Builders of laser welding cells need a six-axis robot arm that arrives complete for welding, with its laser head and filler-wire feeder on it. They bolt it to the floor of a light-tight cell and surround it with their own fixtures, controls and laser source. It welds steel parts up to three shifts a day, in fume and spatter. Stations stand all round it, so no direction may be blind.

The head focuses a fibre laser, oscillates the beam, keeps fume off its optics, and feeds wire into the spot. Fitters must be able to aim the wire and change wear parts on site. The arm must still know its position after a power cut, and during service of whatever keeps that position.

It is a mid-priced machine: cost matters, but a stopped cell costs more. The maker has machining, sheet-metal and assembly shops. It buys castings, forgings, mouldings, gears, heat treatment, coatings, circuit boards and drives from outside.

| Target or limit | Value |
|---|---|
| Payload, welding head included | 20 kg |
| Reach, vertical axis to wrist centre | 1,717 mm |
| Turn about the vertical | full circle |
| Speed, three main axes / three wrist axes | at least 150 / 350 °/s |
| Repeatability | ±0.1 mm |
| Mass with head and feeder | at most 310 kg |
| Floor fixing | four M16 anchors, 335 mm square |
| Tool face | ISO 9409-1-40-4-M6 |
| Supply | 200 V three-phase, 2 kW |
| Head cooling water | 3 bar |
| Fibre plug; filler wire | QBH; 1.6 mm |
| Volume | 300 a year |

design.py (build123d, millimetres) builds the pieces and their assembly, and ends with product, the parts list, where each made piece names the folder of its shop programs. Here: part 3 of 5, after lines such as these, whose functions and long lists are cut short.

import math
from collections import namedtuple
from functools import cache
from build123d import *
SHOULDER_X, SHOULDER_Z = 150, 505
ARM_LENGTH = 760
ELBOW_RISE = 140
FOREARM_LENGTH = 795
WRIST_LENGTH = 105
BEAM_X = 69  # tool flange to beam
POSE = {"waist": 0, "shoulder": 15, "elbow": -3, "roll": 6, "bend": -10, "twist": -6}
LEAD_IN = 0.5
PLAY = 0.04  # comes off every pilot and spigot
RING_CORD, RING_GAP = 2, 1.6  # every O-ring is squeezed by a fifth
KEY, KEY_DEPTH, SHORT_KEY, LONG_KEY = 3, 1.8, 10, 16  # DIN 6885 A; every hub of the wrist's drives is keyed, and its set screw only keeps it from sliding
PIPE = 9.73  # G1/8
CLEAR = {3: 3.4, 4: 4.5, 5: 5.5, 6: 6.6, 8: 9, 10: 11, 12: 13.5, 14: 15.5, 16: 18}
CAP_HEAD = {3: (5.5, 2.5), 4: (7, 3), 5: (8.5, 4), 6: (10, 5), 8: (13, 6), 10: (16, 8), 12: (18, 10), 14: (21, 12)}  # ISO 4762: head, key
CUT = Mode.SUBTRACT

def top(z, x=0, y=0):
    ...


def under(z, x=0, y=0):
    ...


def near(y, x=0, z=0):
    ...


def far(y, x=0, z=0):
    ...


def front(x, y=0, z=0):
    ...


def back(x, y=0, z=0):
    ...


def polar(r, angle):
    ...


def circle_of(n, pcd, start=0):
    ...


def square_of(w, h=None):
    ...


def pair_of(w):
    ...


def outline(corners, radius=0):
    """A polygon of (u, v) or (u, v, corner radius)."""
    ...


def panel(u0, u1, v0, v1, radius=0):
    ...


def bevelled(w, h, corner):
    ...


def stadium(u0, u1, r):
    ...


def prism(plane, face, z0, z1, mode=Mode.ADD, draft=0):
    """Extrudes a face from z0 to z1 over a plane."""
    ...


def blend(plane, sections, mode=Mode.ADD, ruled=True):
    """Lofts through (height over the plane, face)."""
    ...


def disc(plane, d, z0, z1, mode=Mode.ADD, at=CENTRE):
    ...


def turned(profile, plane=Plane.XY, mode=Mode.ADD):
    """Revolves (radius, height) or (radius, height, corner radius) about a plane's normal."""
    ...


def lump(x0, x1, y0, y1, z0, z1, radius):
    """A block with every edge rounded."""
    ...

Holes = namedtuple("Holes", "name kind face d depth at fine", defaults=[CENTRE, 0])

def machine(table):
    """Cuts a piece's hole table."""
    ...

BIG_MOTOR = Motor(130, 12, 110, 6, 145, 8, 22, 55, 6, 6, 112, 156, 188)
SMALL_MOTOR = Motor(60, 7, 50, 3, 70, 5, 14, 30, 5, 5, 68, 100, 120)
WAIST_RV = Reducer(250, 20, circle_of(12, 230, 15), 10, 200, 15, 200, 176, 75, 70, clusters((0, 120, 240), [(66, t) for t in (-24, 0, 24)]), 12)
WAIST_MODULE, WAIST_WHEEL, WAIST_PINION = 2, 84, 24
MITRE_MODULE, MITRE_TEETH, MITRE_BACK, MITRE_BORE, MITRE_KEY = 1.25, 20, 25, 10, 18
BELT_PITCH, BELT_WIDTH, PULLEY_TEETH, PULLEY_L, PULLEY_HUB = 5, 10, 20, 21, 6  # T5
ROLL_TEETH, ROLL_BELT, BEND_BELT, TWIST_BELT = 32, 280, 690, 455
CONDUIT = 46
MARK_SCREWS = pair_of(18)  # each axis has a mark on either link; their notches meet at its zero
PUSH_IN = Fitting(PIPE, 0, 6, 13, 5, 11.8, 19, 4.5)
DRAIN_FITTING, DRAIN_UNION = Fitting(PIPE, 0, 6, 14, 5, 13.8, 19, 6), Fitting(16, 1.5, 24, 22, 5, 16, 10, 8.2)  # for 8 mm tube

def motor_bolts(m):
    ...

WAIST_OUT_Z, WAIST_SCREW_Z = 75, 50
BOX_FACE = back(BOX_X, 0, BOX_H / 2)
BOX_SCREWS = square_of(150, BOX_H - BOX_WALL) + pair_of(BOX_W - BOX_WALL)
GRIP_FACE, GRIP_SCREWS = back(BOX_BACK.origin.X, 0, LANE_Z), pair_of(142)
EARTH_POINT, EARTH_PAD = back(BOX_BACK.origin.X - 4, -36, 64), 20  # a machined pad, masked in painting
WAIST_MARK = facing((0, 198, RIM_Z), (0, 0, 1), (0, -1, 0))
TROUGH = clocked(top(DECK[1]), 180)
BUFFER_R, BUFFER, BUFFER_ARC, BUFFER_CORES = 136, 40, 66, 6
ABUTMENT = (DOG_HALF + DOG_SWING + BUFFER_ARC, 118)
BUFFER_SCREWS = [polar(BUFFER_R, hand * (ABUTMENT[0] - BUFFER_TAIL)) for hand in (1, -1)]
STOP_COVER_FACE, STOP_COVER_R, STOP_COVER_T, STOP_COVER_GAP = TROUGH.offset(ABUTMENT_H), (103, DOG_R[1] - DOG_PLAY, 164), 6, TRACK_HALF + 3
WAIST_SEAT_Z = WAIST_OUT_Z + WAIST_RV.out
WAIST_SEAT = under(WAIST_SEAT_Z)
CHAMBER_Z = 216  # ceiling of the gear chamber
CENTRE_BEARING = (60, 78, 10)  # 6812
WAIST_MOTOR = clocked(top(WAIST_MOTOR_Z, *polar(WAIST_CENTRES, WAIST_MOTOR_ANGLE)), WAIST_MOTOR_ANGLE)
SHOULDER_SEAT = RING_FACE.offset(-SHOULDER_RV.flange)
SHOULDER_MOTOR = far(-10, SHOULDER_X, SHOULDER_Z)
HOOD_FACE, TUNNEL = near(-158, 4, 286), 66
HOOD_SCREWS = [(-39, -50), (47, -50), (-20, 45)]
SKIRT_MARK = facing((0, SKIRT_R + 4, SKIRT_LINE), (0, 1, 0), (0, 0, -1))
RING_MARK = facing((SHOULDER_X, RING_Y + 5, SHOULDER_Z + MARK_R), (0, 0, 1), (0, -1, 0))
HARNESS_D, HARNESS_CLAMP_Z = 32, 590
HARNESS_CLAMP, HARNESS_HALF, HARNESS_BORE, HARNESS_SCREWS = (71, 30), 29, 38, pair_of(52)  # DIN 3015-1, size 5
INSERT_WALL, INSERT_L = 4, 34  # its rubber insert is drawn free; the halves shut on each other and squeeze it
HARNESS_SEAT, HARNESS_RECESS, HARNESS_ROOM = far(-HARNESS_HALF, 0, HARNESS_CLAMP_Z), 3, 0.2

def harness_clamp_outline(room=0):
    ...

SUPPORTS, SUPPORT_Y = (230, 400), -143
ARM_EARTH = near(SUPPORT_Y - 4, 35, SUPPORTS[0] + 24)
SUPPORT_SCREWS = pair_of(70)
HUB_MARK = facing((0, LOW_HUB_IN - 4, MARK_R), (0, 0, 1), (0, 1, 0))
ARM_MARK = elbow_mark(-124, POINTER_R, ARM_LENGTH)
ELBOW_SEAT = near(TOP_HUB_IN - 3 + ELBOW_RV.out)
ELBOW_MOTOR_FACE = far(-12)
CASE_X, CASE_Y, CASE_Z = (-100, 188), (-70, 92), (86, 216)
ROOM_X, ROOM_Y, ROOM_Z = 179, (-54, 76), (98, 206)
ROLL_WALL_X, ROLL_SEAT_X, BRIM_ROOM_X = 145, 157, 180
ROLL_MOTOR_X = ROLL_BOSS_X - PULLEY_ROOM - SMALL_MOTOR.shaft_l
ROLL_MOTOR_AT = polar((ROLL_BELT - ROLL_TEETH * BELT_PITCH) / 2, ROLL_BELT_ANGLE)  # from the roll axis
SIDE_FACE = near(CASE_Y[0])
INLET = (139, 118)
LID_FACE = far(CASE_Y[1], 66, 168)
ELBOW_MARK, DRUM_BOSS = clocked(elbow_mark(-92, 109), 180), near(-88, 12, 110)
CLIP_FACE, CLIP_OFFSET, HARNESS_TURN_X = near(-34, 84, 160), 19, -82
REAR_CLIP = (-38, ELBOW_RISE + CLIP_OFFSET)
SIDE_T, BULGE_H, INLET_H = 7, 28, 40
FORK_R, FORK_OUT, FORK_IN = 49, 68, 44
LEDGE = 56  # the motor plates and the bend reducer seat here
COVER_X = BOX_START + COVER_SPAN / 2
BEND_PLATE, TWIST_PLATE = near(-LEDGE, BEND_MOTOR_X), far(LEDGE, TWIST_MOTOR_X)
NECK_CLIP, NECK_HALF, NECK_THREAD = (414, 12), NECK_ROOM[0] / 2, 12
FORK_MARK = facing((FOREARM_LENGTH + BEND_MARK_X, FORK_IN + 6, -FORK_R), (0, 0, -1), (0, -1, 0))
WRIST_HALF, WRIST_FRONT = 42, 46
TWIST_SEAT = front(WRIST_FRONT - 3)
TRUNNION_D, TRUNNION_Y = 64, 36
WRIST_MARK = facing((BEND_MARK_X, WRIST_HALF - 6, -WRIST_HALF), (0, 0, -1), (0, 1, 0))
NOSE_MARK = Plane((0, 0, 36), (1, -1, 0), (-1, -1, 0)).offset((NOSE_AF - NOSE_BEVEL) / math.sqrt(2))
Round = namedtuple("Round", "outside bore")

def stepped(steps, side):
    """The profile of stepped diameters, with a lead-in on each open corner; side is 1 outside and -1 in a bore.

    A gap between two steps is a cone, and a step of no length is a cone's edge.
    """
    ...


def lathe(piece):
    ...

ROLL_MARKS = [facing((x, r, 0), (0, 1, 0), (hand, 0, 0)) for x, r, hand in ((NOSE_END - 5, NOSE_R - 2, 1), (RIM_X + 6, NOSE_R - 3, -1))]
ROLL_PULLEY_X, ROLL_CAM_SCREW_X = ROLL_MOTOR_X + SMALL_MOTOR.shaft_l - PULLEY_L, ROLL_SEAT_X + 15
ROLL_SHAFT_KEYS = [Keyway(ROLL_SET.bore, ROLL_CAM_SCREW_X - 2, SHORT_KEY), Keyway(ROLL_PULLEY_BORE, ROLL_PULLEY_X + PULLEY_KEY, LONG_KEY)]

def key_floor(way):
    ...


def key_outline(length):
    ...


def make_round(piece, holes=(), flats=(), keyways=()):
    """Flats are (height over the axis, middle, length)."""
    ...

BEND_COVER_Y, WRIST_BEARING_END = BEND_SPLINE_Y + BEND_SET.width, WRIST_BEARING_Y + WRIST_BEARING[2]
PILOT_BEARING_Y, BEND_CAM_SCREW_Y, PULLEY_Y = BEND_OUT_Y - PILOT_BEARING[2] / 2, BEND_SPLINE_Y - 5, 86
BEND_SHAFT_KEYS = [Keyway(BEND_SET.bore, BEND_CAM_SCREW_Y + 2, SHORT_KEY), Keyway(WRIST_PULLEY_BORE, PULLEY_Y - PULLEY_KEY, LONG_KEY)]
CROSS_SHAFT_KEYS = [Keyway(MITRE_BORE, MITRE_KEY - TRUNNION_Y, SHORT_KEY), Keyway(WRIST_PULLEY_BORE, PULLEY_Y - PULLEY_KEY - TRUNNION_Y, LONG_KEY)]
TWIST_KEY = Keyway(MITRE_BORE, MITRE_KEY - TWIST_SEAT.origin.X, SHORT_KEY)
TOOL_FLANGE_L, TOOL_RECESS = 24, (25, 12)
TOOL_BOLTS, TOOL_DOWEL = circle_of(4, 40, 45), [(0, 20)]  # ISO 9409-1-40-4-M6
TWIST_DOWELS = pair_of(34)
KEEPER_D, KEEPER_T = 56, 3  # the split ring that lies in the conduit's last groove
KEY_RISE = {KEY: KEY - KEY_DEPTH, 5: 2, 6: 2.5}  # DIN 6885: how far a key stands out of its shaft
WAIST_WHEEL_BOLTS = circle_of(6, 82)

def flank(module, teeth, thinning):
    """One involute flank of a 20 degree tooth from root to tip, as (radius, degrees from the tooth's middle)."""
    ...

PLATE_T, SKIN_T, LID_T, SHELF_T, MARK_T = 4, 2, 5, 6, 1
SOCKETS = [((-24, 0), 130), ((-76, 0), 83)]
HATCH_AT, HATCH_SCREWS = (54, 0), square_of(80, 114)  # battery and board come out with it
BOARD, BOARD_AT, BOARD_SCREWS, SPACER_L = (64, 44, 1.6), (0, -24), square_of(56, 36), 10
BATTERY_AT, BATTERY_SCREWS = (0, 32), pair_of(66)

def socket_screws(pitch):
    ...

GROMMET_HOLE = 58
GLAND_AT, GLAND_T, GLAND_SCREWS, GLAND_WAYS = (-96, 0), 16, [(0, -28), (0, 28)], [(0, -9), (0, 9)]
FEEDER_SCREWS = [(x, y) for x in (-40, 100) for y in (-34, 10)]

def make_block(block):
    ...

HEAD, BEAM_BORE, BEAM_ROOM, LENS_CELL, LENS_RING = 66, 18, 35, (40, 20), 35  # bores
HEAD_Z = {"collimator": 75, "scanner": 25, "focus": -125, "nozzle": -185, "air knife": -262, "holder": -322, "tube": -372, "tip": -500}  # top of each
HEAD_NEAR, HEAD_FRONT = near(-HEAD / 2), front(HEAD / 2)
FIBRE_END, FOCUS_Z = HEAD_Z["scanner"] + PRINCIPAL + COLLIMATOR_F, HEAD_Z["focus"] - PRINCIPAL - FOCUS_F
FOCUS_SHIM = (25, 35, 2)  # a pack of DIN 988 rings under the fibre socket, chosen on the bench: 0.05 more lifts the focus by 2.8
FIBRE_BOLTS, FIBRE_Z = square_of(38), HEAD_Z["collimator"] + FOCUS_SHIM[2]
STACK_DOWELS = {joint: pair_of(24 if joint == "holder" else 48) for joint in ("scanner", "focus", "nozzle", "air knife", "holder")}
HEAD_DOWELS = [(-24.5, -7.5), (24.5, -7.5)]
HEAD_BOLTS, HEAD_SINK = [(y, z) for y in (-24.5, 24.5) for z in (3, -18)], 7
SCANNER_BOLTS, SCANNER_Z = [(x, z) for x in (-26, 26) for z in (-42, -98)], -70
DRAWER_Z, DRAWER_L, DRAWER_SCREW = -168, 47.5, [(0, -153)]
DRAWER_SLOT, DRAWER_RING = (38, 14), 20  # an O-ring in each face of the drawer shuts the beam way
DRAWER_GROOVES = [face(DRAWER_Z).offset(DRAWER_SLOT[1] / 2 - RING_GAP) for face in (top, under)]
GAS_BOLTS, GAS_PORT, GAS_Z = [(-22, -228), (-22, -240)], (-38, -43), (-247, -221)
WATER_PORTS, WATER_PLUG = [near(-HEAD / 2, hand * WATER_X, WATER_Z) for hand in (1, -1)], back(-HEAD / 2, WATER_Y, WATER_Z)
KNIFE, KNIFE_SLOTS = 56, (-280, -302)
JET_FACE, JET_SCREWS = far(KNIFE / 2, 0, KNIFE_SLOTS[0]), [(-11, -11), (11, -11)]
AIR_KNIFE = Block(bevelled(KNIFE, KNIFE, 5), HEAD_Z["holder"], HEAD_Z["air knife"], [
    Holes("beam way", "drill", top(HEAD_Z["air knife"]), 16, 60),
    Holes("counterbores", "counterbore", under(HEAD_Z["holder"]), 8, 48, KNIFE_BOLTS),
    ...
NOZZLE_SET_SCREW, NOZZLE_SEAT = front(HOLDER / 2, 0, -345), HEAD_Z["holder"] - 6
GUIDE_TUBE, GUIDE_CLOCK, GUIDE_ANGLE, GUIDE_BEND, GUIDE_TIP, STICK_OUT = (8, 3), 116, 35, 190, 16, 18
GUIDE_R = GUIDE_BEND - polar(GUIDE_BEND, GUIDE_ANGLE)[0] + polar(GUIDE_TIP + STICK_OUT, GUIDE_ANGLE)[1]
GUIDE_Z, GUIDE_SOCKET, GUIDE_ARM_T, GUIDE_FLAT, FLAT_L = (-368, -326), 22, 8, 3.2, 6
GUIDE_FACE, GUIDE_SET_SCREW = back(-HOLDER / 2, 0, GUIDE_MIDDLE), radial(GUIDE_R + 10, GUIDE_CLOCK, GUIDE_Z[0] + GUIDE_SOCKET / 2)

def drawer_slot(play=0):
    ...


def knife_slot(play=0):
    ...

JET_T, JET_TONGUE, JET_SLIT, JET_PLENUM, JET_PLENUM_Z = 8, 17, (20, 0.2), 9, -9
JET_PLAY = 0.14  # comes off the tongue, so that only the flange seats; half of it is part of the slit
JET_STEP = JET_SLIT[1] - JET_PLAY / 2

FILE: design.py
JET_LIP = far((12 - JET_PLAY) / 2, 0, JET_PLENUM_Z)
AIR_PORT = JET_FACE.offset(JET_T)
AIR_JET_HOLES = [
    Holes("air port", "tap", top(JET_T), PIPE, 7.5),
    Holes("air way", "drill", top(JET_T), 5, JET_T - JET_PLENUM_Z),
    Holes("screw holes", "drill", top(JET_T), CLEAR[4], JET_T, JET_SCREWS),
]


def jet_outlines():
    """The flange, the tongue and the plenum."""
    return panel(-18, 18, -16, 9, 3), knife_slot(JET_PLAY), outline(square_of(JET_SLIT[0], 8), 2.5)


def make_air_jet():
    (flange, tongue, plenum), width = jet_outlines(), JET_SLIT[0]
    with BuildPart() as jet:
        prism(Plane.XY, flange, 0, JET_T)
        prism(Plane.XY, tongue, -JET_TONGUE, 0)
        prism(JET_LIP, plenum, -JET_PLENUM, 0, CUT)
        prism(JET_LIP, panel(-width, width, 0, JET_TONGUE), -JET_STEP, 0, CUT)
        machine(AIR_JET_HOLES)
    return jet.part


def make_air_knife():
    with BuildPart() as knife:
        add(make_block(AIR_KNIFE))
        for z in KNIFE_SLOTS:
            prism(near(0, 0, z), knife_slot(), -KNIFE / 2, KNIFE / 2, CUT)
    return knife.part


NOZZLE_TUBE = (12, 2)


def make_nozzle():
    with BuildPart() as nozzle:
        disc(Plane.XY, NOZZLE_TUBE[0], HEAD_Z["tip"], NOZZLE_SEAT)
        Hole(NOZZLE_TUBE[0] / 2 - NOZZLE_TUBE[1], -HEAD_Z["tip"])
    return nozzle.part


def guide_run():
    """Where the wire guide starts, and where its bend begins so that its tip aims at the focus."""
    return GUIDE_Z[0] + GUIDE_SOCKET, FOCUS_Z + polar(GUIDE_TIP + STICK_OUT, GUIDE_ANGLE)[0] + polar(GUIDE_BEND, GUIDE_ANGLE)[1]


GUIDE_HOLES = [Holes("entry cone", "sink", top(guide_run()[0], GUIDE_R), 2, 3)]
GUIDE_FLAT_FACE = front(GUIDE_R + GUIDE_FLAT, 0, GUIDE_SET_SCREW.origin.Z)  # the set screw clocks the guide by it


def make_wire_guide():
    d, wall = GUIDE_TUBE
    with BuildPart() as guide:
        with BuildLine(Plane.XZ):
            shank = Line(*[(GUIDE_R, z) for z in guide_run()])
            bend = JernArc(shank @ 1, shank % 1, GUIDE_BEND, -GUIDE_ANGLE)
            Line(bend @ 1, bend @ 1 + (bend % 1) * GUIDE_TIP)
        with BuildSketch(top(guide_run()[0], GUIDE_R)):
            Circle(d / 2)
            Circle(d / 2 - wall, mode=CUT)
        sweep()
        prism(GUIDE_FLAT_FACE, outline(square_of(d, FLAT_L)), 0, 2, CUT)
        machine(GUIDE_HOLES)
    return guide.part


ADAPTER_T, ADAPTER_H, ADAPTER_SPIGOT, ADAPTER_GRIP = 9, BEAM_X - HEAD / 2, 5, 11
ADAPTER_HOLES = [
    Holes("counterbores", "counterbore", top(ADAPTER_H), 11, ADAPTER_H - ADAPTER_GRIP, TOOL_BOLTS),
    Holes("screw holes", "drill", top(ADAPTER_GRIP), CLEAR[6], ADAPTER_GRIP, TOOL_BOLTS),
    Holes("head threads", "tap", top(ADAPTER_H), 6, 16, HEAD_BOLTS),
    Holes("head dowel holes", "dowel", top(ADAPTER_H), 6, 8, HEAD_DOWELS),
    Holes("dowel hole", "dowel", under(0), 6, 7, [(u, -v) for u, v in TOOL_DOWEL]),
]


def adapter_outlines():
    return outline(square_of(76, 72), 3), outline(square_of(HEAD, 50), 3), Face(Wire.make_circle((TOOL_RECESS[0] - PLAY) / 2))


def make_head_adapter():
    plate, block, spigot = adapter_outlines()
    with BuildPart() as adapter:
        prism(Plane.XY, plate, 0, ADAPTER_T)
        prism(Plane.XY, block, ADAPTER_T, ADAPTER_H)
        prism(Plane.XY, spigot, -ADAPTER_SPIGOT, 0)
        machine(ADAPTER_HOLES)
    return adapter.part


# ================================================================ bought: servo motors
AIR_GAP = 0.05


def shoulder_of(m):
    return m.pilot_h + m.key // 3


def plug_places(m):
    """Where the power cable and the encoder cable leave their plugs, along +x."""
    if m is SMALL_MOTOR:
        return [(m.frame / 2 + 11, 0, 13 - m.stack), (m.frame / 2 + 11, 0, 8 - m.brake)]
    return [(m.frame / 2 + 40, 0, 16 - m.stack), (m.frame / 2 + 10, 0, -(m.brake + m.encoder) / 2)]


def plug(root, tip, d):
    """A round socket with its plug and coupling nut."""
    reach = tip[0] - root
    turned([(0, 0), (0.42 * d, 0), (0.42 * d, 0.35 * reach), (d / 2, 0.35 * reach), (d / 2, 0.7 * reach), (0.38 * d, 0.72 * reach), (0.3 * d, reach), (0, reach)],
           front(root, 0, tip[2]))


@cache
def make_motor_stator(m):
    f = m.frame
    with BuildPart() as stator:
        prism(Plane.XY, outline(square_of(f), f / 9), -m.flange, 0)
        with BuildSketch(Plane.XY.offset(-m.flange)):
            add(bevelled(f, f, f / 5))
            with Locations(*motor_bolts(m)):
                Circle(m.screw + 1, mode=CUT)
            with PolarLocations(f / 2, 3, 90, 270), Locations((0, -f / 7), (0, f / 7)):
                Rectangle(f / 16, f / 14, mode=CUT)
        extrude(amount=m.flange - m.stack)
        lathe(Round([(m.pilot - PLAY, -1, m.pilot_h)], []))
        if m is not SMALL_MOTOR:
            ring_groove(m.pilot, m.pilot_h / 2)
        plug(f / 2 - 2, plug_places(m)[0], f / 4.5)
        disc(Plane.XY, CLEAR[m.screw], -m.flange, 0, CUT, motor_bolts(m))
        disc(Plane.XY, f / 2 + 1, 8 - m.stack, -m.flange - 4, CUT)
        Hole(m.shaft / 2 + 2 + AIR_GAP)
    return stator.part


@cache
def make_motor_brake(m):
    with BuildPart() as brake:
        turned([(m.shaft / 2 + 2.5, -m.stack), (0.47 * m.frame, -m.stack), (0.47 * m.frame, -m.brake, m.frame / 16), (m.shaft / 2 + 2.5, -m.brake)])
        if m is SMALL_MOTOR:
            plug(m.frame / 2 - 5, plug_places(m)[1], 12)
        else:
            with BuildSketch(Plane.XY.offset(-m.stack - 10)):  # cooling fins
                for corner in range(4):
                    with PolarLocations(0.47 * m.frame, 7, 90 * corner + 24, 49):
                        Rectangle(14, 3.5)
            extrude(amount=m.stack - m.brake, mode=CUT)
    return brake.part


@cache
def make_motor_encoder(m):
    with BuildPart() as encoder:
        turned([(4.5, -m.brake), (0.34 * m.frame, -m.brake), (0.33 * m.frame, -m.encoder, m.frame / 16), (0, -m.encoder), (0, 6 - m.encoder), (4.5, 6 - m.encoder)])
        if m is not SMALL_MOTOR:
            plug(0.3 * m.frame, plug_places(m)[1], 20)
    return encoder.part


def rotor_thread(m):
    return Holes("shaft end", "thread", top(m.shaft_l), m.end_screw, 3 * m.end_screw)


@cache
def make_motor_rotor(m):
    with BuildPart() as rotor:
        journal, a, b = m.shaft + 4, 8 + AIR_GAP - m.stack, -m.flange - 4 - AIR_GAP
        lathe(Round([(8, 8 - m.encoder, 2 - m.brake), (journal, 2 - m.brake, a), (m.frame / 2, a, b), (journal, b, shoulder_of(m)),
                     (m.shaft - 0.02, shoulder_of(m), m.shaft_l)], []))
        prism(Plane((0, 0, 0), (0, 0, 1), (1, 0, 0)), stadium(shoulder_of(m) + m.key, m.shaft_l - 0.7 * m.key, m.key / 2 - 0.01), 0, m.shaft / 2 + KEY_RISE[m.key])
        machine([rotor_thread(m)])
    return rotor.part


# ================================================================ bought: two-stage cycloidal reducers
def ring_groove(pilot, z):
    turned([(pilot / 2 - RING_GAP, z - 1.35), (pilot / 2, z - 1.35), (pilot / 2, z + 1.35), (pilot / 2 - RING_GAP, z + 1.35)], mode=CUT)


def ring_on(unit):
    """The bore of the O-ring on a motor's or reducer's pilot."""
    return unit.pilot - 2 * RING_GAP


def carrier_line(rv, gap):
    """Where the carrier meets the case: an angular-contact race, the two lobed discs on the pin ring, and the other race."""
    r, z0, span = (min(rv.out_d, rv.pilot - 20) - PLAY) / 2 + gap, -rv.pilot_h, rv.out - 10 + rv.pilot_h
    return [(r + rise, z0 + span * part + gap * side) for rise, part, side in ((0, 0, 0), (0, 0.14, -1), (5, 0.26, -1), (5, 0.74, 1), (0, 0.86, 1))]


def make_rv_case(rv):
    line, end = carrier_line(rv, AIR_GAP), rv.out - 8
    with BuildPart() as case:
        turned(stepped([(rv.pilot - PLAY, -rv.pilot_h, 0), (rv.od, 0, rv.flange), (rv.body, rv.flange, end)], 1) + [(line[0][0], end)] + line[::-1])
        ring_groove(rv.pilot, -rv.pilot_h / 2)
        disc(Plane.XY, CLEAR[rv.screw], 0, rv.flange, CUT, rv.bolts)
    return case.part


def output_threads(unit):
    return Holes("output threads", "thread", top(unit.out), unit.out_screw, max(9, round(1.8 * unit.out_screw)), unit.out_bolts)


def make_rv_carrier(rv):
    line = carrier_line(rv, 0)
    r = line[0][0]
    with BuildPart() as carrier:
        turned(line + [(r, rv.out - LEAD_IN), (r - LEAD_IN, rv.out), (rv.bore / 2, rv.out), (rv.bore / 2, -rv.pilot_h)])
        if rv is not WAIST_RV:
            disc(Plane.XY, rv.bore, rv.out - 3, rv.out)  # centre cap with the grease outlet
            Hole(4)
        else:
            disc(Plane.XY, 6, -rv.pilot_h, rv.out, CUT, circle_of(3, 80, 60))  # the grease's ways past the three cranks
        machine([output_threads(rv)])
    return carrier.part


INPUT_GEAR_L = 58


def make_rv_input_gear():
    """It stands on the motor shaft's shoulder; its teeth are drawn smooth."""
    m = BIG_MOTOR
    socket = m.shaft_l - shoulder_of(m) + 2
    with BuildPart() as gear:
        lathe(Round([(38, 0, socket), (28, socket, INPUT_GEAR_L)], [(m.shaft, 0, socket), (CLEAR[m.end_screw], socket, INPUT_GEAR_L)]))
        prism(Plane.XY, panel(0, m.shaft / 2 + KEY_RISE[m.key] + 0.3, -m.key / 2, m.key / 2), 0, socket - 1, CUT)
    return gear.part


CENTRE_GEAR_THREADS = Holes("wheel threads", "thread", under(-40), 6, 12, WAIST_WHEEL_BOLTS)


def make_rv_centre_gear():
    seat, face = WAIST_SEAT_Z - CHAMBER_Z, -WAIST_RV.pilot_h - AIR_GAP
    end = seat - CENTRE_BEARING[2]
    with BuildPart() as gear:
        lathe(Round([(CENTRE_BEARING[0] + 0.01, end, seat), (64, seat, -48), (68 - PLAY, -48, -40), (96, -40, -20), (73, -20, face),
                     (WAIST_RV.bore - 2 * AIR_GAP, face, 60)],
                    [(53, end, 60)]))
        machine([CENTRE_GEAR_THREADS])
    return gear.part


# ================================================================ bought: the twist's strain wave unit, with its crossed roller output bearing
def roller_line(unit, gap):
    r, z = (unit.out_d - PLAY) / 2 + gap, unit.out - 10
    return [(r, z - 3), (r + 3, z), (r, z + 3)]


def make_wave_housing(unit):
    """Input cover, circular spline and the outer race."""
    end, cup, race = unit.out - 5, unit.out_d / 2 - 0.6, roller_line(unit, AIR_GAP)
    with BuildPart() as housing:
        turned(stepped([(unit.od - PLAY, 0, unit.flange), (unit.body - PLAY, unit.flange, end)], 1)
               + [(race[0][0], end), *race[::-1], (race[0][0], 16), (cup + 0.1, 16), (cup + 0.1, 7), (unit.bore / 2 + AIR_GAP, 7), (unit.bore / 2 + AIR_GAP, 0)])
        disc(Plane.XY, CLEAR[unit.screw], 0, unit.flange, CUT, unit.bolts)
    return housing.part


def make_wave_output(unit):
    """Flexspline cup and output flange."""
    cup, race = unit.out_d / 2 - 0.6, roller_line(unit, 0)
    r, floor = race[0][0], unit.out - 14
    with BuildPart() as output:
        turned([(cup - FLEX_WALL, 8), (cup, 8), (cup, floor), (r, floor), *race, (r, unit.out - LEAD_IN), (r - LEAD_IN, unit.out), (0, unit.out), (0, floor),
                (cup - FLEX_WALL, floor)])
        machine([output_threads(unit)])
        disc(top(unit.out), 4, -5, 0, CUT, TWIST_DOWELS)
    return output.part


def make_wave_generator(unit, end, collar, keyway):
    """A wave generator on a solid input shaft."""
    d = unit.bore - 0.02
    return make_round(Round([(keyway.shaft - 0.02, end, collar), (13, collar, -AIR_GAP), (d, -AIR_GAP, 7 + AIR_GAP), (unit.out_d - 3, 7 + AIR_GAP, 15)], []), keyways=[keyway])


# ================================================================ bought: strain wave component sets; z runs from the open end of the flexspline to its output face
FLEX_WALL = 0.8  # teeth and wall together, drawn smooth and round


def make_circular_spline(gears, pilot=0):
    steps = [(gears.od - PLAY / 2, 0, gears.width)] + [(pilot - PLAY / 2, gears.width, gears.width + 3)] * bool(pilot)
    return make_round(Round(steps, [(gears.tube + 2 * AIR_GAP, 0, steps[-1][2])]),
                      [Holes("screw holes", "drill", top(gears.width), CLEAR[gears.screw], gears.width, gears.bolts)])


def make_flexspline(gears, length):
    r, inner, outer, low = gears.tube / 2, gears.out_bore / 2, gears.out_d / 2, length - gears.out_t
    high = low + FLEX_WALL
    cup = [(r, high), (outer, high), (outer, length), (inner, length), (inner, low), (r - FLEX_WALL, low)]
    hat = [(r, low), (outer, low), (outer, length), (inner, length), (inner, high), (r - FLEX_WALL, high)]
    with BuildPart() as spline:
        turned([(r - FLEX_WALL, 0), (r, 0), *(hat if outer > r else cup)])
        disc(Plane.XY, CLEAR[gears.out_screw], low, length, CUT, gears.out_bolts)
    return spline.part


def cam_thread(gears):
    return Holes("set screw thread", "thread", front(gears.hub / 2, 0, gears.width + 5), 4, (gears.hub - gears.bore) / 2 + 0.5)


def hub_keyway(bore, key, length):
    prism(Plane.XY, panel(0, bore / 2 + KEY_RISE[key] + 0.3, -key / 2, key / 2), 0, length, CUT)


def make_wave_cam(gears):
    end = gears.width + 10
    with BuildPart() as cam:
        lathe(Round([(gears.tube - 2 * (FLEX_WALL + AIR_GAP), 0, gears.width), (gears.hub, gears.width, end)], [(gears.bore, 0, end)]))
        hub_keyway(gears.bore, KEY, end)
        machine([cam_thread(gears)])
    return cam.part


# ================================================================ bought: belts, pulleys, mitre gears
BELT_MIDDLE = (PULLEY_HUB + PULLEY_L) / 2
BELT_Y = PULLEY_Y - BELT_MIDDLE
PULLEY_SIZES = {PULLEY_TEETH: (28, 36), ROLL_TEETH: (46, 54)}  # hub, flanges
MITRE_SCREW = Holes("set screw thread", "thread", front(10, 0, 20), 4, 6.6)


def pulley_r(teeth):
    return teeth * BELT_PITCH / 2 / math.pi - 0.43


def pulley_thread(bore, teeth=PULLEY_TEETH):
    hub = PULLEY_SIZES[teeth][0]
    return Holes("set screw thread", "thread", front(hub / 2, 0, PULLEY_HUB / 2), 3, (hub - bore) / 2 + 0.5)


@cache
def make_pulley(bore, key, teeth=PULLEY_TEETH, flanged=True):
    r, (hub, flange) = pulley_r(teeth), PULLEY_SIZES[teeth]
    with BuildPart() as pulley:
        with BuildSketch(Plane.XY.offset(PULLEY_HUB)):
            Circle(r)
            with PolarLocations(r, teeth):
                Polygon((0.3, 1.7), (-1.95, 0.9), (-1.95, -0.9), (0.3, -1.7), align=None, mode=CUT)
        extrude(amount=PULLEY_L - PULLEY_HUB)
        disc(Plane.XY, hub, 0, PULLEY_HUB)
        if flanged:
            for z in (PULLEY_HUB, PULLEY_L - 1.5):
                disc(Plane.XY, flange, z, z + 1.5)
        Hole(bore / 2)
        hub_keyway(bore, key, PULLEY_L)
        machine([pulley_thread(bore, teeth)])
    return pulley.part


def make_belt(length, teeth=PULLEY_TEETH):
    r, centres = pulley_r(teeth), (length - teeth * BELT_PITCH) / 2
    with BuildPart() as belt:
        with BuildSketch():
            add(stadium(-centres, 0, r + 1))
            add(stadium(-centres, 0, r), mode=CUT)
            with Locations((-centres / 2, 0)), GridLocations(BELT_PITCH, 2 * r - 1, int(centres / BELT_PITCH) - 3, 2):
                Rectangle(2.2, 1.4)
        extrude(amount=BELT_WIDTH / 2, both=True)
    return belt.part


@cache
def make_mitre_gear():
    """The pitch cones meet at the origin."""
    r = MITRE_MODULE * MITRE_TEETH / 2
    cone, small, root = r * math.sqrt(2), 0.7, 1.25 * MITRE_MODULE / math.sqrt(2)
    side = [(x - cone, y) for x, y in (polar(*p) for p in flank(MITRE_MODULE, MITRE_TEETH * math.sqrt(2), 0.1))]
    side = [(side[0][0] - 0.5, side[0][1])] + side
    sections = [Plane((r * k, 0, r * k), (1, 0, -1), (1, 0, 1)) * outline([(u * k, v * k * hand) for hand in (1, -1) for u, v in side[::hand]]) for k in (1, small)]
    with BuildPart() as gear:
        turned([(MITRE_BORE / 2, small * (r + root)), (small * (r - root), small * (r + root)), (r - root, r + root), (10, 2 * r - 10), (10, MITRE_BACK),
                (MITRE_BORE / 2, MITRE_BACK)])
        with PolarLocations(0, MITRE_TEETH):
            add(Solid.make_loft([s.outer_wire() for s in sections], True))
        hub_keyway(MITRE_BORE, KEY, MITRE_BACK)
        machine([MITRE_SCREW])
    return gear.part


# ================================================================ bought: standard parts
def hexagon(across_flats):
    return outline(circle_of(6, across_flats / math.cos(math.pi / 6)))


@cache
def make_cap_screw(d, length):
    head, key = CAP_HEAD[d]
    with BuildPart() as screw:
        turned([(0, -length), (0.4 * d, -length), (d / 2, 0.1 * d - length), (d / 2, 0), (head / 2, 0), (head / 2, 0.9 * d), (head / 2 - 0.1 * d, d), (0, d)])
        prism(Plane.XY, hexagon(key), 0.45 * d, d, CUT)
    return screw.part


def make_button_screw():  # ISO 7380 M3 x 4
    with BuildPart() as screw:
        turned([(0, -4), (1.5, -4), (1.5, 0), (2.85, 0), (2.85, 0.25), (2.1, 1.65, 1.5), (0, 1.65)])
        prism(Plane.XY, hexagon(2), 0.5, 2, CUT)
    return screw.part


def make_countersunk_screw():  # ISO 10642 M6 x 16
    with BuildPart() as screw:
        turned([(0, -16), (3, -16), (3, -3.72), (6.72, 0), (0, 0)])
        prism(Plane.XY, hexagon(4), -2.6, 0, CUT)
    return screw.part


@cache
def make_set_screw(length, d=4):  # ISO 4026
    with BuildPart() as screw:
        disc(Plane.XY, d, -length, 0)
        prism(Plane.XY, hexagon(d / 2), -1.5, 0, CUT)
    return screw.part


def make_key(length):  # DIN 6885 A
    with BuildPart() as key:
        prism(Plane.XY, key_outline(length), 0, KEY)
    return key.part


@cache
def make_ring(bore, outside, width, outer=0):
    """A washer or a dowel, with the radius of its outer corners."""
    with BuildPart() as ring:
        turned([(bore / 2, 0), (outside / 2, 0, outer), (outside / 2, width, outer), (bore / 2, width)])
    return ring.part


def race(bore, outside, width, gap):
    """Where the two rings of a bearing meet; the balls or rollers are drawn as one bead on the inner ring"""
    r, bead = (bore + 0.32 * (outside - bore)) / 2 + gap, min(width / 4, (outside - bore) / 6)
    return [(r, 0), (r, width / 2 - bead), (r + bead, width / 2), (r, width / 2 + bead), (r, width)]


def make_inner_ring(bore, outside, width):
    with BuildPart() as ring:
        turned([(bore / 2, width, width / 15), (bore / 2, 0, width / 15), *race(bore, outside, width, 0)])
    return ring.part


def make_outer_ring(bore, outside, width):
    with BuildPart() as ring:
        turned([(outside / 2, width, width / 15), (outside / 2, 0, width / 15), *race(bore, outside, width, AIR_GAP)])
    return ring.part


def make_circlip(groove, outside, thickness):  # DIN 471
    with BuildPart() as clip:
        add(make_ring(groove, outside, thickness))
        prism(Plane.XY, panel(0, outside, -groove / 12, groove / 12), 0, thickness, CUT)
    return clip.part


@cache
def make_lip_seal(shaft, outside, width):  # DIN 3760 A
    r, h = shaft / 2, (outside - shaft) / 2
    with BuildPart() as seal:
        turned([(r + 0.2 * h, 0), (r + h, 0), (r + h, width), (r + 0.72 * h, width), (r + 0.72 * h, 0.3 * width), (r + 0.3 * h, 0.3 * width),
                (r + 0.3 * h, 0.9 * width), (r - 0.05, 0.7 * width)])
    return seal.part


@cache
def make_o_ring(bore, cord=RING_CORD):
    with BuildPart() as ring:
        Torus((bore + cord) / 2, cord / 2)
    return ring.part


ANCHOR_L = 75  # over the floor; a further 125 is bonded into the concrete, against which the nut draws


def make_anchor_stud():
    with BuildPart() as stud:
        lathe(Round([(16, -ANCHOR_L, 0)], []))
    return stud.part


def make_anchor_nut():  # ISO 4032 M16
    with BuildPart() as nut:
        prism(Plane.XY, hexagon(24), 0, 14.8)
        Hole(8)
    return nut.part


def make_eye_bolt():  # DIN 580 M16
    with BuildPart() as eye:
        turned([(0, -27), (8, -27), (8, 0), (17.5, 0), (17.5, 6), (11, 12), (0, 12)])
        with Locations(near(0, 0, 32)):
            Torus(24.5, 7)
    return eye.part


@cache
def make_fitting(f):
    with BuildPart() as fitting:
        neck = min(f.body, f.across_flats - 4) / 2
        turned([(0, -f.length), (f.d / 2, -f.length), (f.d / 2, 0), (neck, 1), (neck, f.hexagon + 2), (0, f.hexagon + 2)])
        turned([(0, f.hexagon + 1), (f.body / 2, f.hexagon + 1), (f.body / 2, f.height, f.body / 5), (0, f.height)])
        prism(Plane.XY, hexagon(f.across_flats), 0, f.hexagon)
        Hole(f.bore / 2)
    return fitting.part


ELBOW_MOUTH = front(20, 0, 13)


def make_push_in_elbow():
    """Its body swivels on the stud."""
    f, (reach, _, axis) = PUSH_IN, ELBOW_MOUTH.origin
    with BuildPart() as elbow:
        disc(Plane.XY, f.d, -f.length, 0)
        prism(Plane.XY, hexagon(f.across_flats), 0, f.hexagon)
        turned([(0, f.hexagon), (f.body / 2, f.hexagon), (f.body / 2, f.height + 1, 1), (0, f.height + 1)])
        turned([(0, -reach), (5.4, -reach), (5.4, -3), (4, -3), (4, -1.5), (5.4, -1.5), (5.4, 0), (0, 0)], ELBOW_MOUTH)
        disc(Plane.XY, f.bore, -f.length, axis + 3, CUT)
        disc(ELBOW_MOUTH, 4, -reach, 0, CUT)
    return elbow.part


def make_water_plug():
    with BuildPart() as blank:
        disc(Plane.XY, 6, -5, 0)
        disc(Plane.XY, 10, 0, 3.5)
        prism(Plane.XY, hexagon(3), 1, 3.5, CUT)
    return blank.part


def make_drain_union():
    with BuildPart() as union:
        add(make_fitting(DRAIN_UNION))
        disc(Plane.XY, 12, 2, DRAIN_UNION.height + 2)  # blanking plug
        prism(top(DRAIN_UNION.height + 2), hexagon(5), -4, 0, CUT)
    return union.part


def make_spacer():
    with BuildPart() as spacer:
        prism(Plane.XY, hexagon(5.5), 0, SPACER_L)
        disc(Plane.XY, 3, -PLATE_T, 0)
        disc(Plane.XY, 3, 3, SPACER_L, CUT)
    return spacer.part


SUPPORT_H, SUPPORT_FOOT, CONDUIT_TAIL = 29, 6, 15  # the conduit runs so far past its support's middle


def make_conduit_support():
    with BuildPart() as support:
        prism(Plane.XY, outline(square_of(84, 20), 4), 0, SUPPORT_FOOT)
        disc(near(0, 0, SUPPORT_H), 56, -10, 10)
        disc(near(0, 0, SUPPORT_H), CONDUIT + 0.5, -10, 10, CUT)
        turned([(CONDUIT / 2 + u + 1, v) for u, v in square_of(2, KEEPER_T)], near(0, 0, SUPPORT_H))  # the rib that lies in a groove of the conduit
        disc(Plane.XY, CLEAR[5], 0, SUPPORT_FOOT, CUT, SUPPORT_SCREWS)
    return support.part


def make_conduit_grommet():
    r, groove, lip = CONDUIT / 2 + 1, GROMMET_HOLE / 2, 2.5
    with BuildPart() as grommet:
        turned([(r, -lip, 2), (groove + lip, -lip, 1), (groove + lip, 0), (groove, 0), (groove, SKIN_T), (groove + lip, SKIN_T), (groove + lip, SKIN_T + lip, 1),
                (r, SKIN_T + lip, 2)])
    return grommet.part


GRIP_T = 12


def cable_d(n, k):
    """The power cable (k = 0) or the encoder cable (k = 1) of the nth axis; the earth lead counts as a seventh encoder cable."""
    return ((12, 12, 10, 6, 6, 6), (6, 6, 6, 6, 6, 6, 3.8))[k][n]


def lane(n, k):
    """Where that cable lies in the cable grip."""
    return 4 + (2 * k - 1) * (sum(cable_d(before, k) + 2 for before in range(n)) + cable_d(n, k) / 2 + 1)


def make_cable_grip():  # it takes the harness's twist off the connectors
    with BuildPart() as grip:
        prism(Plane.XY, panel(-78, 78, -12, 12, 3), 0, GRIP_T)
        disc(Plane.XY, CLEAR[5], 0, GRIP_T, CUT, GRIP_SCREWS)
        for k in (0, 1):
            for n in range(6 + k):
                disc(Plane.XY, cable_d(n, k), 0, GRIP_T, CUT, [(lane(n, k), 0)])
    return grip.part


def make_harness_clamp_half():
    with BuildPart() as half:
        prism(Plane.XY, harness_clamp_outline(), 0, HARNESS_HALF)
        disc(near(0, 0, HARNESS_HALF), HARNESS_BORE, -INSERT_L / 2, INSERT_L / 2, CUT)
        disc(Plane.XY, CLEAR[6], 0, HARNESS_HALF, CUT, HARNESS_SCREWS)
    return half.part

def make_cable_gland():  # its halves are drawn as one
    with BuildPart() as gland:
        prism(Plane.XY, outline(square_of(42, 68), 5), 0, GLAND_T)
        disc(Plane.XY, CLEAR[5], 0, GLAND_T, CUT, GLAND_SCREWS)
        for k, way in enumerate(GLAND_WAYS):
            disc(Plane.XY, cable_d(2, k), 0, GLAND_T, CUT, [way])
    return gland.part


CLIP_BORE, CLIP_T, CLIP_HALF = 13, 2, 6  # DIN 3016; its cushion is drawn free, and the four cables squeeze it
CLIP_EYE = front(0, -CLIP_OFFSET, CLIP_BORE / 2 + CLIP_T)


def make_cable_clip():
    with BuildPart() as clip:
        prism(Plane.XY, panel(-CLIP_HALF, CLIP_HALF, 3 - CLIP_OFFSET, CLIP_HALF), 0, CLIP_T)
        disc(CLIP_EYE, CLIP_BORE + 2 * CLIP_T, -CLIP_HALF, CLIP_HALF)
        disc(CLIP_EYE, CLIP_BORE, -CLIP_HALF, CLIP_HALF, CUT)
        Hole(CLEAR[5] / 2)
    return clip.part


EARTH_WASHER = (6.4, 11, 0.7)  # DIN 6798 A, drawn flat
LUG_T, LUG_TIP = 1.7, (18, 0, 2.75)


def make_earth_lug():
    with BuildPart() as lug:
        prism(Plane.XY, outline([(-5, -5, 5), (5, -5), (11, -2), (11, 2), (5, 5), (-5, 5, 5)]), 0, LUG_T)
        disc(front(*LUG_TIP), 5.4, -8, 0)
        disc(front(*LUG_TIP), 3.8, -7, 0, CUT)
        Hole(3.2)
    return lug.part


SOCKET_FLANGE, HOOD_L = 4.5, 96


def make_connector_socket(pitch):
    with BuildPart() as socket:
        prism(Plane.XY, outline(square_of(43, pitch + 10), 4), 0, SOCKET_FLANGE)
        prism(Plane.XY, outline(square_of(43, pitch - 10), 4), SOCKET_FLANGE, 28)
        prism(Plane.XY, outline(square_of(34, pitch - 21), 3), -16, 0)
        disc(Plane.XY, CLEAR[4], 0, SOCKET_FLANGE, CUT, socket_screws(pitch))
    return socket.part


def make_connector_hood(pitch):
    with BuildPart() as hood:
        blend(Plane.XY, [(z, outline(square_of(43, pitch - less), 5)) for z, less in ((28, 10), (58, 10), (80, 37))])
        prism(Plane.XY, hexagon(36), 80, HOOD_L)
        disc(front(0, 0, 38), 7, -25, 25, at=pair_of(pitch - 43))  # pins of the locking levers
    return hood.part


def make_battery_pack():
    with BuildPart() as pack:
        prism(Plane.XY, outline(square_of(76, 20), 3), 0, 3)
        prism(front(0), panel(-15, 15, 0, 18, 4), -28, 28)
        disc(Plane.XY, CLEAR[3], 0, 3, CUT, BATTERY_SCREWS)
    return pack.part


# ================================================================ bought: wire feeder, standing on z = 0
FEEDER_X, FEEDER_Y, FEEDER_H, DOOR_Y = (-80, 122), (-86, 78), 158, 20
FEEDER_WAIST = (44, 114)
OUTLET, INLET_PLUG = front(FEEDER_X[1], 26, 64), back(FEEDER_X[0], -46, 120)
WIRE_INLET = back(FEEDER_X[0] - 110, -20, 52)
FEEDER_THREADS = Holes("feet", "thread", under(0), 6, 12, [(x, -y) for x, y in FEEDER_SCREWS])
EURO_NUT = Holes("union nut", "thread", under(10), 33, 14)  # Euro torch connector, M33 x 2


def make_feeder_case():
    (x0, x1), y0, (low, high) = FEEDER_X, FEEDER_Y[0], FEEDER_WAIST
    with BuildPart() as case:
        prism(front(0), outline([(DOOR_Y, 0, 0), (DOOR_Y, FEEDER_H, 0), (y0 + 36, FEEDER_H), (y0, high), (y0, low), (y0 + 36, 0)], 4), x0, x1)
        prism(front(0), panel(y0 + 30, DOOR_Y, 16, FEEDER_H - 16, 6), x0 + 30, x1 - 6, CUT)
        for z0, z1 in ((5, 32), (FEEDER_H - 4, FEEDER_H - 24)):  # carrying loops
            prism(near(0), outline([(x0 + 4, z0), (x0 + 28, z0), (x0 + 4, z1)], 2), 20, 100, CUT)
        prism(near(0), panel(x1 - 9, x1 - 8, low, high), -y0 - 1, -y0, CUT)  # seam of the front frame
        for x in (-34, 70):  # hinges
            add(lump(x - 26, x + 26, -16, 12, FEEDER_H - 6, FEEDER_H + 9, 3))
        disc(near(y0, 0, 79), 7, 0, 2, at=[(x0 + 6, 0), (x1 - 16, 0)])
        for z, hand in ((FEEDER_H - 18, 1), (18, -1)):  # screws of the end frames
            disc(Plane((0, y0 + 21.3, z), (1, 0, 0), (0, -low, 36 * hand)), 7, -1, 2, at=[(x0 + 34, 0), (x1 - 16, 0)])
        disc(front(x1, -42, 116), 5, 0, 4.5, at=square_of(27))
        turned([(0, 0), (17, 0), (17, 3), (13, 3), (13, 20), (10, 20), (10, 8), (0, 8)], front(x1, -42, 116))  # torch control socket
        for y, z in ((-64, 36), (-52, 18)):  # water couplings
            turned([(0, -34), (4, -34), (4, -22), (8, -22), (8, 0), (10, 0), (10, 8), (8, 8), (8, 24), (4, 24), (4, 12), (0, 12)], front(x1, y - 10, z))
        turned([(0, 0), (17, 0), (17, 26), (13, 28), (12, 62, 3), (0, 62)], INLET_PLUG)
        disc(WIRE_INLET, 10, WIRE_INLET.origin.X - x0, 0)
        disc(OUTLET, EURO_NUT.d, 0, EURO_NUT.face.origin.Z + EURO_NUT.depth)
        machine([FEEDER_THREADS])
    return case.part


def make_feeder_door():
    y1, (low, high) = FEEDER_Y[1], FEEDER_WAIST
    with BuildPart() as door:
        prism(front(0), outline([(DOOR_Y, 0, 0), (y1 - 34, 0), (y1, low), (y1, high), (y1 - 30, FEEDER_H), (DOOR_Y, FEEDER_H, 0)], 6), *FEEDER_X)
        prism(front(0), panel(DOOR_Y, y1 - 28, 20, FEEDER_H - 20), FEEDER_X[0] + 6, FEEDER_X[1] - 6, CUT)
    return door.part


def make_feeder_drive():
    """Gear motor and four feed rolls, drawn as one and standing still"""
    with BuildPart() as drive:
        prism(far(4, 56, 64), outline(square_of(120, 84), 6), 0, 14)
        disc(far(4, 56, 64), 62, -60, 0)
        disc(far(18, 56, 64), 32, 0, 14, at=square_of(56, 33))
    return drive.part


LINER_AXIS, LINER_TIP = Plane(Pos(0, 0, 44) * Rot(6, 0, 0)), 256  # the boot droops from the union nut


def make_liner_plug():
    with BuildPart() as liner:
        turned([(0, 10), (22, 10), (24, 14), (24, 44), (20, 50), (0, 50)])
        disc(LINER_AXIS, 38, 0, 100)
        machine([EURO_NUT])
    return liner.part


def make_liner_sleeve():
    with BuildPart() as sleeve:
        turned([(0, 100), (20, 100), (22, 156), (21, 206), (23, LINER_TIP - 6), (3, LINER_TIP), (0, LINER_TIP)], LINER_AXIS)
    return sleeve.part


# ================================================================ bought: optics and fittings of the head
FIBRE_TIP = 212  # over the socket's flange
WATER_NIPPLES, NIPPLE_Z = [(-6, 28), (6, 28)], 34


def make_fibre_socket():  # QBH
    with BuildPart() as socket:
        prism(Plane.XY, outline(square_of(46), 4), 0, 4)
        turned([(0, 4), (18, 4), (18, 26), (17, 26), (17, 28), (18, 28), (18, 35), (0, 35)])
        lathe(Round([(FOCUS_SHIM[0] - PLAY / 2, -8, 1)], []))
        prism(Plane.XY, panel(-13, 13, 10, 34, 3), 12, 24)  # water manifold
        disc(Plane.XY, 9, 24, NIPPLE_Z, at=WATER_NIPPLES)
        disc(Plane.XY, CLEAR[4], 0, 4, CUT, FIBRE_BOLTS)
        Hole(8)
    return socket.part


def make_fibre_lock_ring():
    with BuildPart() as ring:
        lathe(Round([(39, 35, 72)], [(16, 35, 72)]))
    return ring.part


def make_fibre_boot():
    with BuildPart() as boot:
        turned([(8, 72), (19, 72), (22, 82, 6), (22, 104, 8), (13, 120, 10), (12, 130), (8, 130)])
    return boot.part


def make_fibre_plug():
    with BuildPart() as fibre:
        turned([(0, FIBRE_END - FIBRE_Z), (8, FIBRE_END - FIBRE_Z), (8, 130), (10, 130), (10, 190), (8, 194), (8, FIBRE_TIP), (0, FIBRE_TIP)])
        disc(front(0, 0, 136), 7, -20, 20)  # interlock contacts
    return fibre.part


def make_lens_cell():
    d, h = LENS_CELL
    with BuildPart() as cell:
        turned([(0, 5), (15, 7), (15, 0), (d / 2 - PLAY / 2, 0), (d / 2 - PLAY / 2, h), (15, h), (15, 13), (0, 15)])
    return cell.part


SCANNER_T, SCANNER_MOTOR = 12, 40
SCANNER_Y = -HEAD / 2 - SCANNER_T - SCANNER_MOTOR / 2


def make_scanner_mount():
    with BuildPart() as mount:
        prism(near(-HEAD / 2, 0, SCANNER_Z), bevelled(HEAD + 2, 108, 17), 0, SCANNER_T)
        disc(near(-HEAD / 2, 0, SCANNER_Z), 36 - PLAY, -50, 0)  # the oscillating optic, drawn as one with its carrier
        disc(Plane.XY, 24, SCANNER_Z + 3, SCANNER_Z + 20, CUT)
        disc(Plane.XY, 24, SCANNER_Z - 20, SCANNER_Z - 3, CUT)
        disc(HEAD_NEAR, CLEAR[5], 0, SCANNER_T, CUT, SCANNER_BOLTS)
    return mount.part


def make_scanner_motor():
    with BuildPart() as motor:
        for z0, z1, size in ((-104, -74, SCANNER_MOTOR), (-74, -72, SCANNER_MOTOR - 3), (-72, -16, SCANNER_MOTOR)):
            prism(top(0, 0, SCANNER_Y), bevelled(size, size, 4), z0, z1)
        foot = near(-HEAD / 2 - SCANNER_T, 0, SCANNER_Z)
        prism(foot, outline(square_of(53, 42), 3), 0, 4)
        disc(foot, 4.5, 4, 6.5, at=square_of(46, 35))  # screw heads
    return motor.part


def make_scanner_cap():
    with BuildPart() as cap:
        prism(top(0, 0, SCANNER_Y), outline(square_of(34), 7), -16, 20)
    return cap.part


DRAWER_GRIP, DRAWER_TAB = 22, 4


def make_window_drawer():
    with BuildPart() as drawer:
        prism(front(HEAD / 2, 0, DRAWER_Z), drawer_slot(0.3), 0.5 - DRAWER_L, 0)
        prism(HEAD_FRONT, panel(-22, 22, DRAWER_Z - 9, DRAWER_Z + 9, 2), 0, DRAWER_GRIP)
        prism(HEAD_FRONT, panel(-7, 7, DRAWER_Z, DRAWER_Z + 20, 3), 0, DRAWER_TAB)
        prism(top(DRAWER_Z + 9, HEAD / 2 + 13), outline(square_of(11, 18), 2), 0, 1.5)  # latch button
        for face, groove in zip((top, under), DRAWER_GROOVES):
            disc(face(DRAWER_Z), BEAM_BORE, 1, 8, CUT)
            turned([(DRAWER_RING / 2, 0), (DRAWER_RING / 2 + 2.6, 0), (DRAWER_RING / 2 + 2.6, RING_GAP), (DRAWER_RING / 2, RING_GAP)], groove, CUT)
        disc(HEAD_FRONT, CLEAR[4], 0, DRAWER_GRIP, CUT, DRAWER_SCREW)
    return drawer.part


GAS_HOSE, GAS_HOSE_LINKS = [(0, 0, -8), (-3, 0, -45), (16, 2, -100), (30, 6, -170), (36, 12, -216)], 15
GAS_AIM = (0.1, 0.2, -1)


def make_gas_nipple():
    with BuildPart() as nipple:
        disc(Plane.XY, PIPE, 0, 9)
        prism(Plane.XY, hexagon(15), GAS_HOSE[0][2], 0)
        Hole(3)
    return nipple.part


def make_gas_nozzle():
    with BuildPart() as nozzle:
        turned([(3, 0), (8, 0), (8, 7, 2), (3, 20), (2, 20)], Plane(GAS_HOSE[-1], z_dir=GAS_AIM))
    return nozzle.part


COUPLING_L = 44


def make_hose_coupling():
    with BuildPart() as coupling:
        turned([(5, 0), (8.5, 0), (8.5, 3), (7, 3), (7, 5), (10, 5), (10, 24, 2), (8, 27), (8, 39), (5, 39), (5, 41), (6.5, 41), (6.5, COUPLING_L), (3, COUPLING_L),
                (3, 24), (5, 22)])
    return coupling.part


UNION_L = 44


def make_hose_union():
    with BuildPart() as union:
        half = [(8, 3), (9.5, 5, 1), (9.5, 17, 1), (7, 17), (7, 19), (8.5, 19), (8.5, UNION_L / 2), (5, UNION_L / 2)]
        turned(half + [(r, -z, *corner) for r, z, *corner in half[::-1]])
    return union.part


def make_gas_hose():
    start, end = Plane(GAS_HOSE[0], z_dir=(0, 0, -1)), Plane(GAS_HOSE[-1], z_dir=GAS_AIM)
    path = Edge.make_spline([start.offset(3).origin, *map(Vector, GAS_HOSE[1:-1]), end.offset(-2).origin], [start.z_dir, end.z_dir])
    knots = [path @ (k / GAS_HOSE_LINKS) for k in range(GAS_HOSE_LINKS + 1)]
    with BuildPart() as hose:
        turned([(3, 0), (6, 0), (6, 4), (3, 4)], start)
        for a, b in zip(knots, knots[1:]):
            pitch = (b - a).length
            turned([(3.2, -1), (5, -1), (5.5, 3), (8.5, 9, 2), (7.5, pitch), (2.8, pitch)], Plane(a, z_dir=b - a))
        turned([(3, -4), (6, -4), (6, 0), (3, 0)], end)
    return hose.part


BASE = Location()
TURRET = Rot(0, 0, POSE["waist"])
ARM = TURRET * Pos(SHOULDER_X, 0, SHOULDER_Z) * Rot(0, POSE["shoulder"], 0)
ELBOW = ARM * Pos(0, 0, ARM_LENGTH) * Rot(0, POSE["elbow"], 0)
FOREARM = ELBOW * Pos(0, 0, ELBOW_RISE) * Rot(POSE["roll"], 0, 0)
WRIST = FOREARM * Pos(FOREARM_LENGTH, 0, 0) * Rot(0, POSE["bend"], 0)
TOOL = WRIST * Pos(WRIST_LENGTH, 0, 0) * Rot(POSE["twist"], 0, 0)
LASER = TOOL * Pos(BEAM_X, 0, 0)
LINKS = {"base": BASE, "turret": TURRET, "lower arm": ARM, "elbow": ELBOW, "forearm": FOREARM, "wrist": WRIST, "tool": LASER}
FLIP = Rot(180, 0, 0)


def on(frame, face, lift=0, turn=0):
    return frame * face.location * Pos(0, 0, lift) * Rot(0, 0, turn)


def up(z):
    return Pos(0, 0, z)


def in_recess(frame, h):
    """The place of the O-ring on the floor of a recess."""
    return on(frame, h.face, RING_GAP / 2 - h.depth)


def spread(place, points):
    return [place * Pos(*p) for p in points]


AT_PLATE = on(BASE, BOX_FACE)
AT_HATCH = AT_PLATE * Pos(*HATCH_AT, PLATE_T)
AT_BOARD, AT_BATTERY = (AT_HATCH * Pos(*p) * FLIP for p in (BOARD_AT, BATTERY_AT))
AT_EARTHS = [on(BASE, EARTH_POINT), on(ARM, ARM_EARTH, turn=90)]
AT_LUGS = [at * up(EARTH_WASHER[2]) for at in AT_EARTHS]
AT_SOCKETS = [AT_PLATE * Pos(*at, PLATE_T) for at, _ in SOCKETS]
AT_TAB = on(TURRET, HOOD_FACE, SKIN_T) * Pos(*HOOD_SCREWS[2]) * Rot(0, 0, 25)
AT_HARNESS_CAP, AT_INSERT = on(TURRET, HARNESS_SEAT, 2 * HARNESS_HALF), TURRET * up(HARNESS_CLAMP_Z - INSERT_L / 2)
AT_DOG, AT_STOP_COVER = on(BASE, TROUGH), on(BASE, STOP_COVER_FACE)
AT_BUFFERS = [on(BASE, TROUGH, BUFFER / 2, ABUTMENT[0]), on(BASE, TROUGH, BUFFER / 2, -ABUTMENT[0]) * FLIP]
AT_WAIST_RV, AT_SHOULDER_RV = on(TURRET, WAIST_SEAT), on(TURRET, SHOULDER_SEAT)
AT_ELBOW_RV, AT_TWIST_GEAR = on(ELBOW, ELBOW_SEAT), on(WRIST, TWIST_SEAT)
ROLL_AXIS, AT_ROLL_FLANGE = on(ELBOW, front(0, 0, ELBOW_RISE)), on(FOREARM, front(0))
ROLL_INPUT = ROLL_AXIS * Rot(0, 0, 180)  # its set screws face the side cover
AT_ROLL_GEAR, AT_ROLL_PULLEY = ROLL_AXIS * up(ROLL_SEAT_X), ROLL_INPUT * up(ROLL_PULLEY_X)
NEAR_CHEEK, FAR_CHEEK, BEND_OUTPUT = on(FOREARM, near(0, FOREARM_LENGTH)), on(FOREARM, far(0, FOREARM_LENGTH)), on(WRIST, near(0))
AT_BEND_GEAR = NEAR_CHEEK * up(BEND_COVER_Y) * FLIP
AT_WAIST_MOTOR = on(TURRET, WAIST_MOTOR, turn=90) * FLIP
AT_SHOULDER_MOTOR = on(TURRET, SHOULDER_MOTOR, turn=180) * FLIP
AT_ELBOW_MOTOR = on(ELBOW, ELBOW_MOTOR_FACE, turn=180) * FLIP
AT_BRACKET = ELBOW * Pos(ROLL_MOTOR_X, ROLL_MOTOR_AT[0], ELBOW_RISE + ROLL_MOTOR_AT[1])
AT_ROLL_MOTOR = on(AT_BRACKET, front(0), turn=180)
AT_BEND_MOTOR, AT_TWIST_MOTOR = on(FOREARM, BEND_PLATE, turn=180), on(FOREARM, TWIST_PLATE, turn=180)
AT_WAIST_ROTOR, AT_ROLL_MOTOR_PULLEY = AT_WAIST_MOTOR * Rot(0, 0, 180 / WAIST_PINION), AT_ROLL_MOTOR * up(ROLL_PULLEY_X - ROLL_MOTOR_X)
ON_BIG_SHAFT, ON_PULLEY_SEAT = up(shoulder_of(BIG_MOTOR)), up(PULLEY_Y - LEDGE) * FLIP
AT_WAIST_WHEEL = on(AT_WAIST_RV, CENTRE_GEAR_THREADS.face)
AT_TRUNNION = on(WRIST, far(TRUNNION_Y))
AT_BEND_PULLEY, AT_TWIST_PULLEY = on(FOREARM, far(-PULLEY_Y, FOREARM_LENGTH)), on(WRIST, near(PULLEY_Y))
AT_CROSS_MITRE, AT_TWIST_MITRE = on(WRIST, far(0)), on(WRIST, front(0), turn=180 / MITRE_TEETH)
AT_TWIST_INPUT = AT_TWIST_MITRE * up(TWIST_SEAT.origin.X)
KEYED_SHAFTS = [(NEAR_CHEEK, BEND_SHAFT_KEYS), (AT_TRUNNION, CROSS_SHAFT_KEYS), (ROLL_INPUT, ROLL_SHAFT_KEYS), (AT_TWIST_INPUT, [TWIST_KEY])]
AT_KEYS = {length: [on(at, key_floor(way)) for at, ways in KEYED_SHAFTS for way in ways if way.length == length] for length in (SHORT_KEY, LONG_KEY)}
AT_NOSE, AT_TOOL_FLANGE, AT_ADAPTER = on(WRIST, front(WRIST_FRONT), turn=-90), on(TOOL, front(-TOOL_FLANGE_L)), on(TOOL, front(0))
AT_COVERS = [on(FOREARM, near(-FORK_OUT, COVER_X)), on(FOREARM, far(FORK_OUT, COVER_X))]
AT_SIDE_COVER, AT_LID, AT_FEEDER = on(ELBOW, SIDE_FACE), on(ELBOW, LID_FACE), ELBOW * up(CASE_Z[1] + SHELF_T)
AT_INLET, AT_GLAND = AT_SIDE_COVER * Pos(*INLET, INLET_H), AT_LID * Pos(*GLAND_AT, LID_T)
CLIP_LINKS, AT_CLIPS = ["elbow", "elbow", "forearm"], [on(ELBOW, CLIP_FACE), on(ELBOW, far(ROOM_Y[0], *REAR_CLIP), turn=180), on(FOREARM, near(NECK_HALF, *NECK_CLIP))]
AT_SUPPORTS = [on(ARM, near(SUPPORT_Y, 0, z)) for z in SUPPORTS]
AT_FIBRE = LASER * up(FIBRE_Z)
AT_GAS = LASER * Pos(*GAS_PORT, GAS_Z[0])
AT_WATER = [on(LASER, port, turn=turn) for port, turn in zip(WATER_PORTS, (-105, 160))]
# The hose bundle with its couplings hangs from the cell's overhead boom and is tied to the arm; it is listed with the links that it follows
AT_COUPLINGS = [FOREARM * Pos(*p) * Rot(0, lean, 0) for p, lean in (((756, -112, 36), 10), ((780, -135, 57), 6), ((795, -112, 65), 14), ((810, -140, 56), 18))]
LOOP = [("elbow", (88, -100, 500)), ("elbow", (208, -100, 410)), ("elbow", (286, -98, 235)), ("elbow", (322, -98, 105)), ("forearm", (392, -118, -128)),
        ("forearm", (550, -128, -204)), ("forearm", (686, -126, -128)), ("forearm", (738, -124, -60))]
BUNDLE, TIED = 46, (2, 3, 5, 6, 7)
HOSES = [(15, -6), (12, 12), (-6, -15), (-11, 13)]  # where the four thick hoses lie in the bundle
# Unions: hose, station of the loop, share of the way to the next.
GREY_UNIONS = [(3, 4, 0.16), (1, 5, 0.35), (3, 5, 0.5)]
BLACK_UNIONS = [(0, 0, 0.5), (3, 0, 0.55), (1, 0, 0.8), (1, 3, 0.6), (1, 4, 0.16), (3, 4, 0.54)]
UNIONS = sorted(GREY_UNIONS + BLACK_UNIONS)
AT_MARKS = [("base", on(BASE, WAIST_MARK)), ("turret", on(TURRET, SKIRT_MARK)), ("turret", on(TURRET, RING_MARK)), ("lower arm", on(ARM, HUB_MARK)),
            ("elbow", on(ELBOW, ELBOW_MARK)), ("elbow", on(ELBOW * up(ELBOW_RISE), ROLL_MARKS[0])), ("forearm", on(FOREARM, ROLL_MARKS[1])),
            ("forearm", on(FOREARM, FORK_MARK)), ("wrist", on(WRIST, WRIST_MARK)), ("wrist", on(AT_NOSE, NOSE_MARK))]
AT_MARK_SCREWS = [(link, p) for link, at in [*AT_MARKS, ("lower arm", on(ARM, ARM_MARK))] for p in spread(at * up(MARK_T), MARK_SCREWS)]
AT_STACK_DOWELS = [p for joint, at in STACK_DOWELS.items() for p in spread(LASER * up(HEAD_Z[joint] - 5), at)]

# ISO 4762 cap screws, class 12.9: body, thread, length, and the places of their heads.
# The earth screws go in dry. All other screws and set screws take medium threadlocker, which also seals those that reach into a grease chamber.
# The metal joints of roll hub, roll flange and tool flange are bedded on flange sealant.
SCREWS = {
    "Waist carrier screw": ("base", 12, 45, spread(on(BASE, under(WAIST_SCREW_Z)), WAIST_RV.out_bolts)),
    "Connector plate screw": ("base", 5, 12, spread(AT_PLATE * up(PLATE_T), BOX_SCREWS)),
    "Buffer screw": ("base", 8, 50, spread(AT_DOG * up(BUFFER), BUFFER_SCREWS)),
    "Cable grip screw": ("base", 5, 20, spread(on(BASE, GRIP_FACE, GRIP_T), GRIP_SCREWS)),
    "Earth screw": (["base", "lower arm"], 6, 10, [at * up(LUG_T) for at in AT_LUGS]),
    "Connector screw": ("base", 4, 8, [p for at, (_, pitch) in zip(AT_SOCKETS, SOCKETS) for p in spread(at * up(SOCKET_FLANGE), socket_screws(pitch))]),
    "Hatch screw": ("base", 4, 8, spread(AT_HATCH * up(PLATE_T), HATCH_SCREWS)),
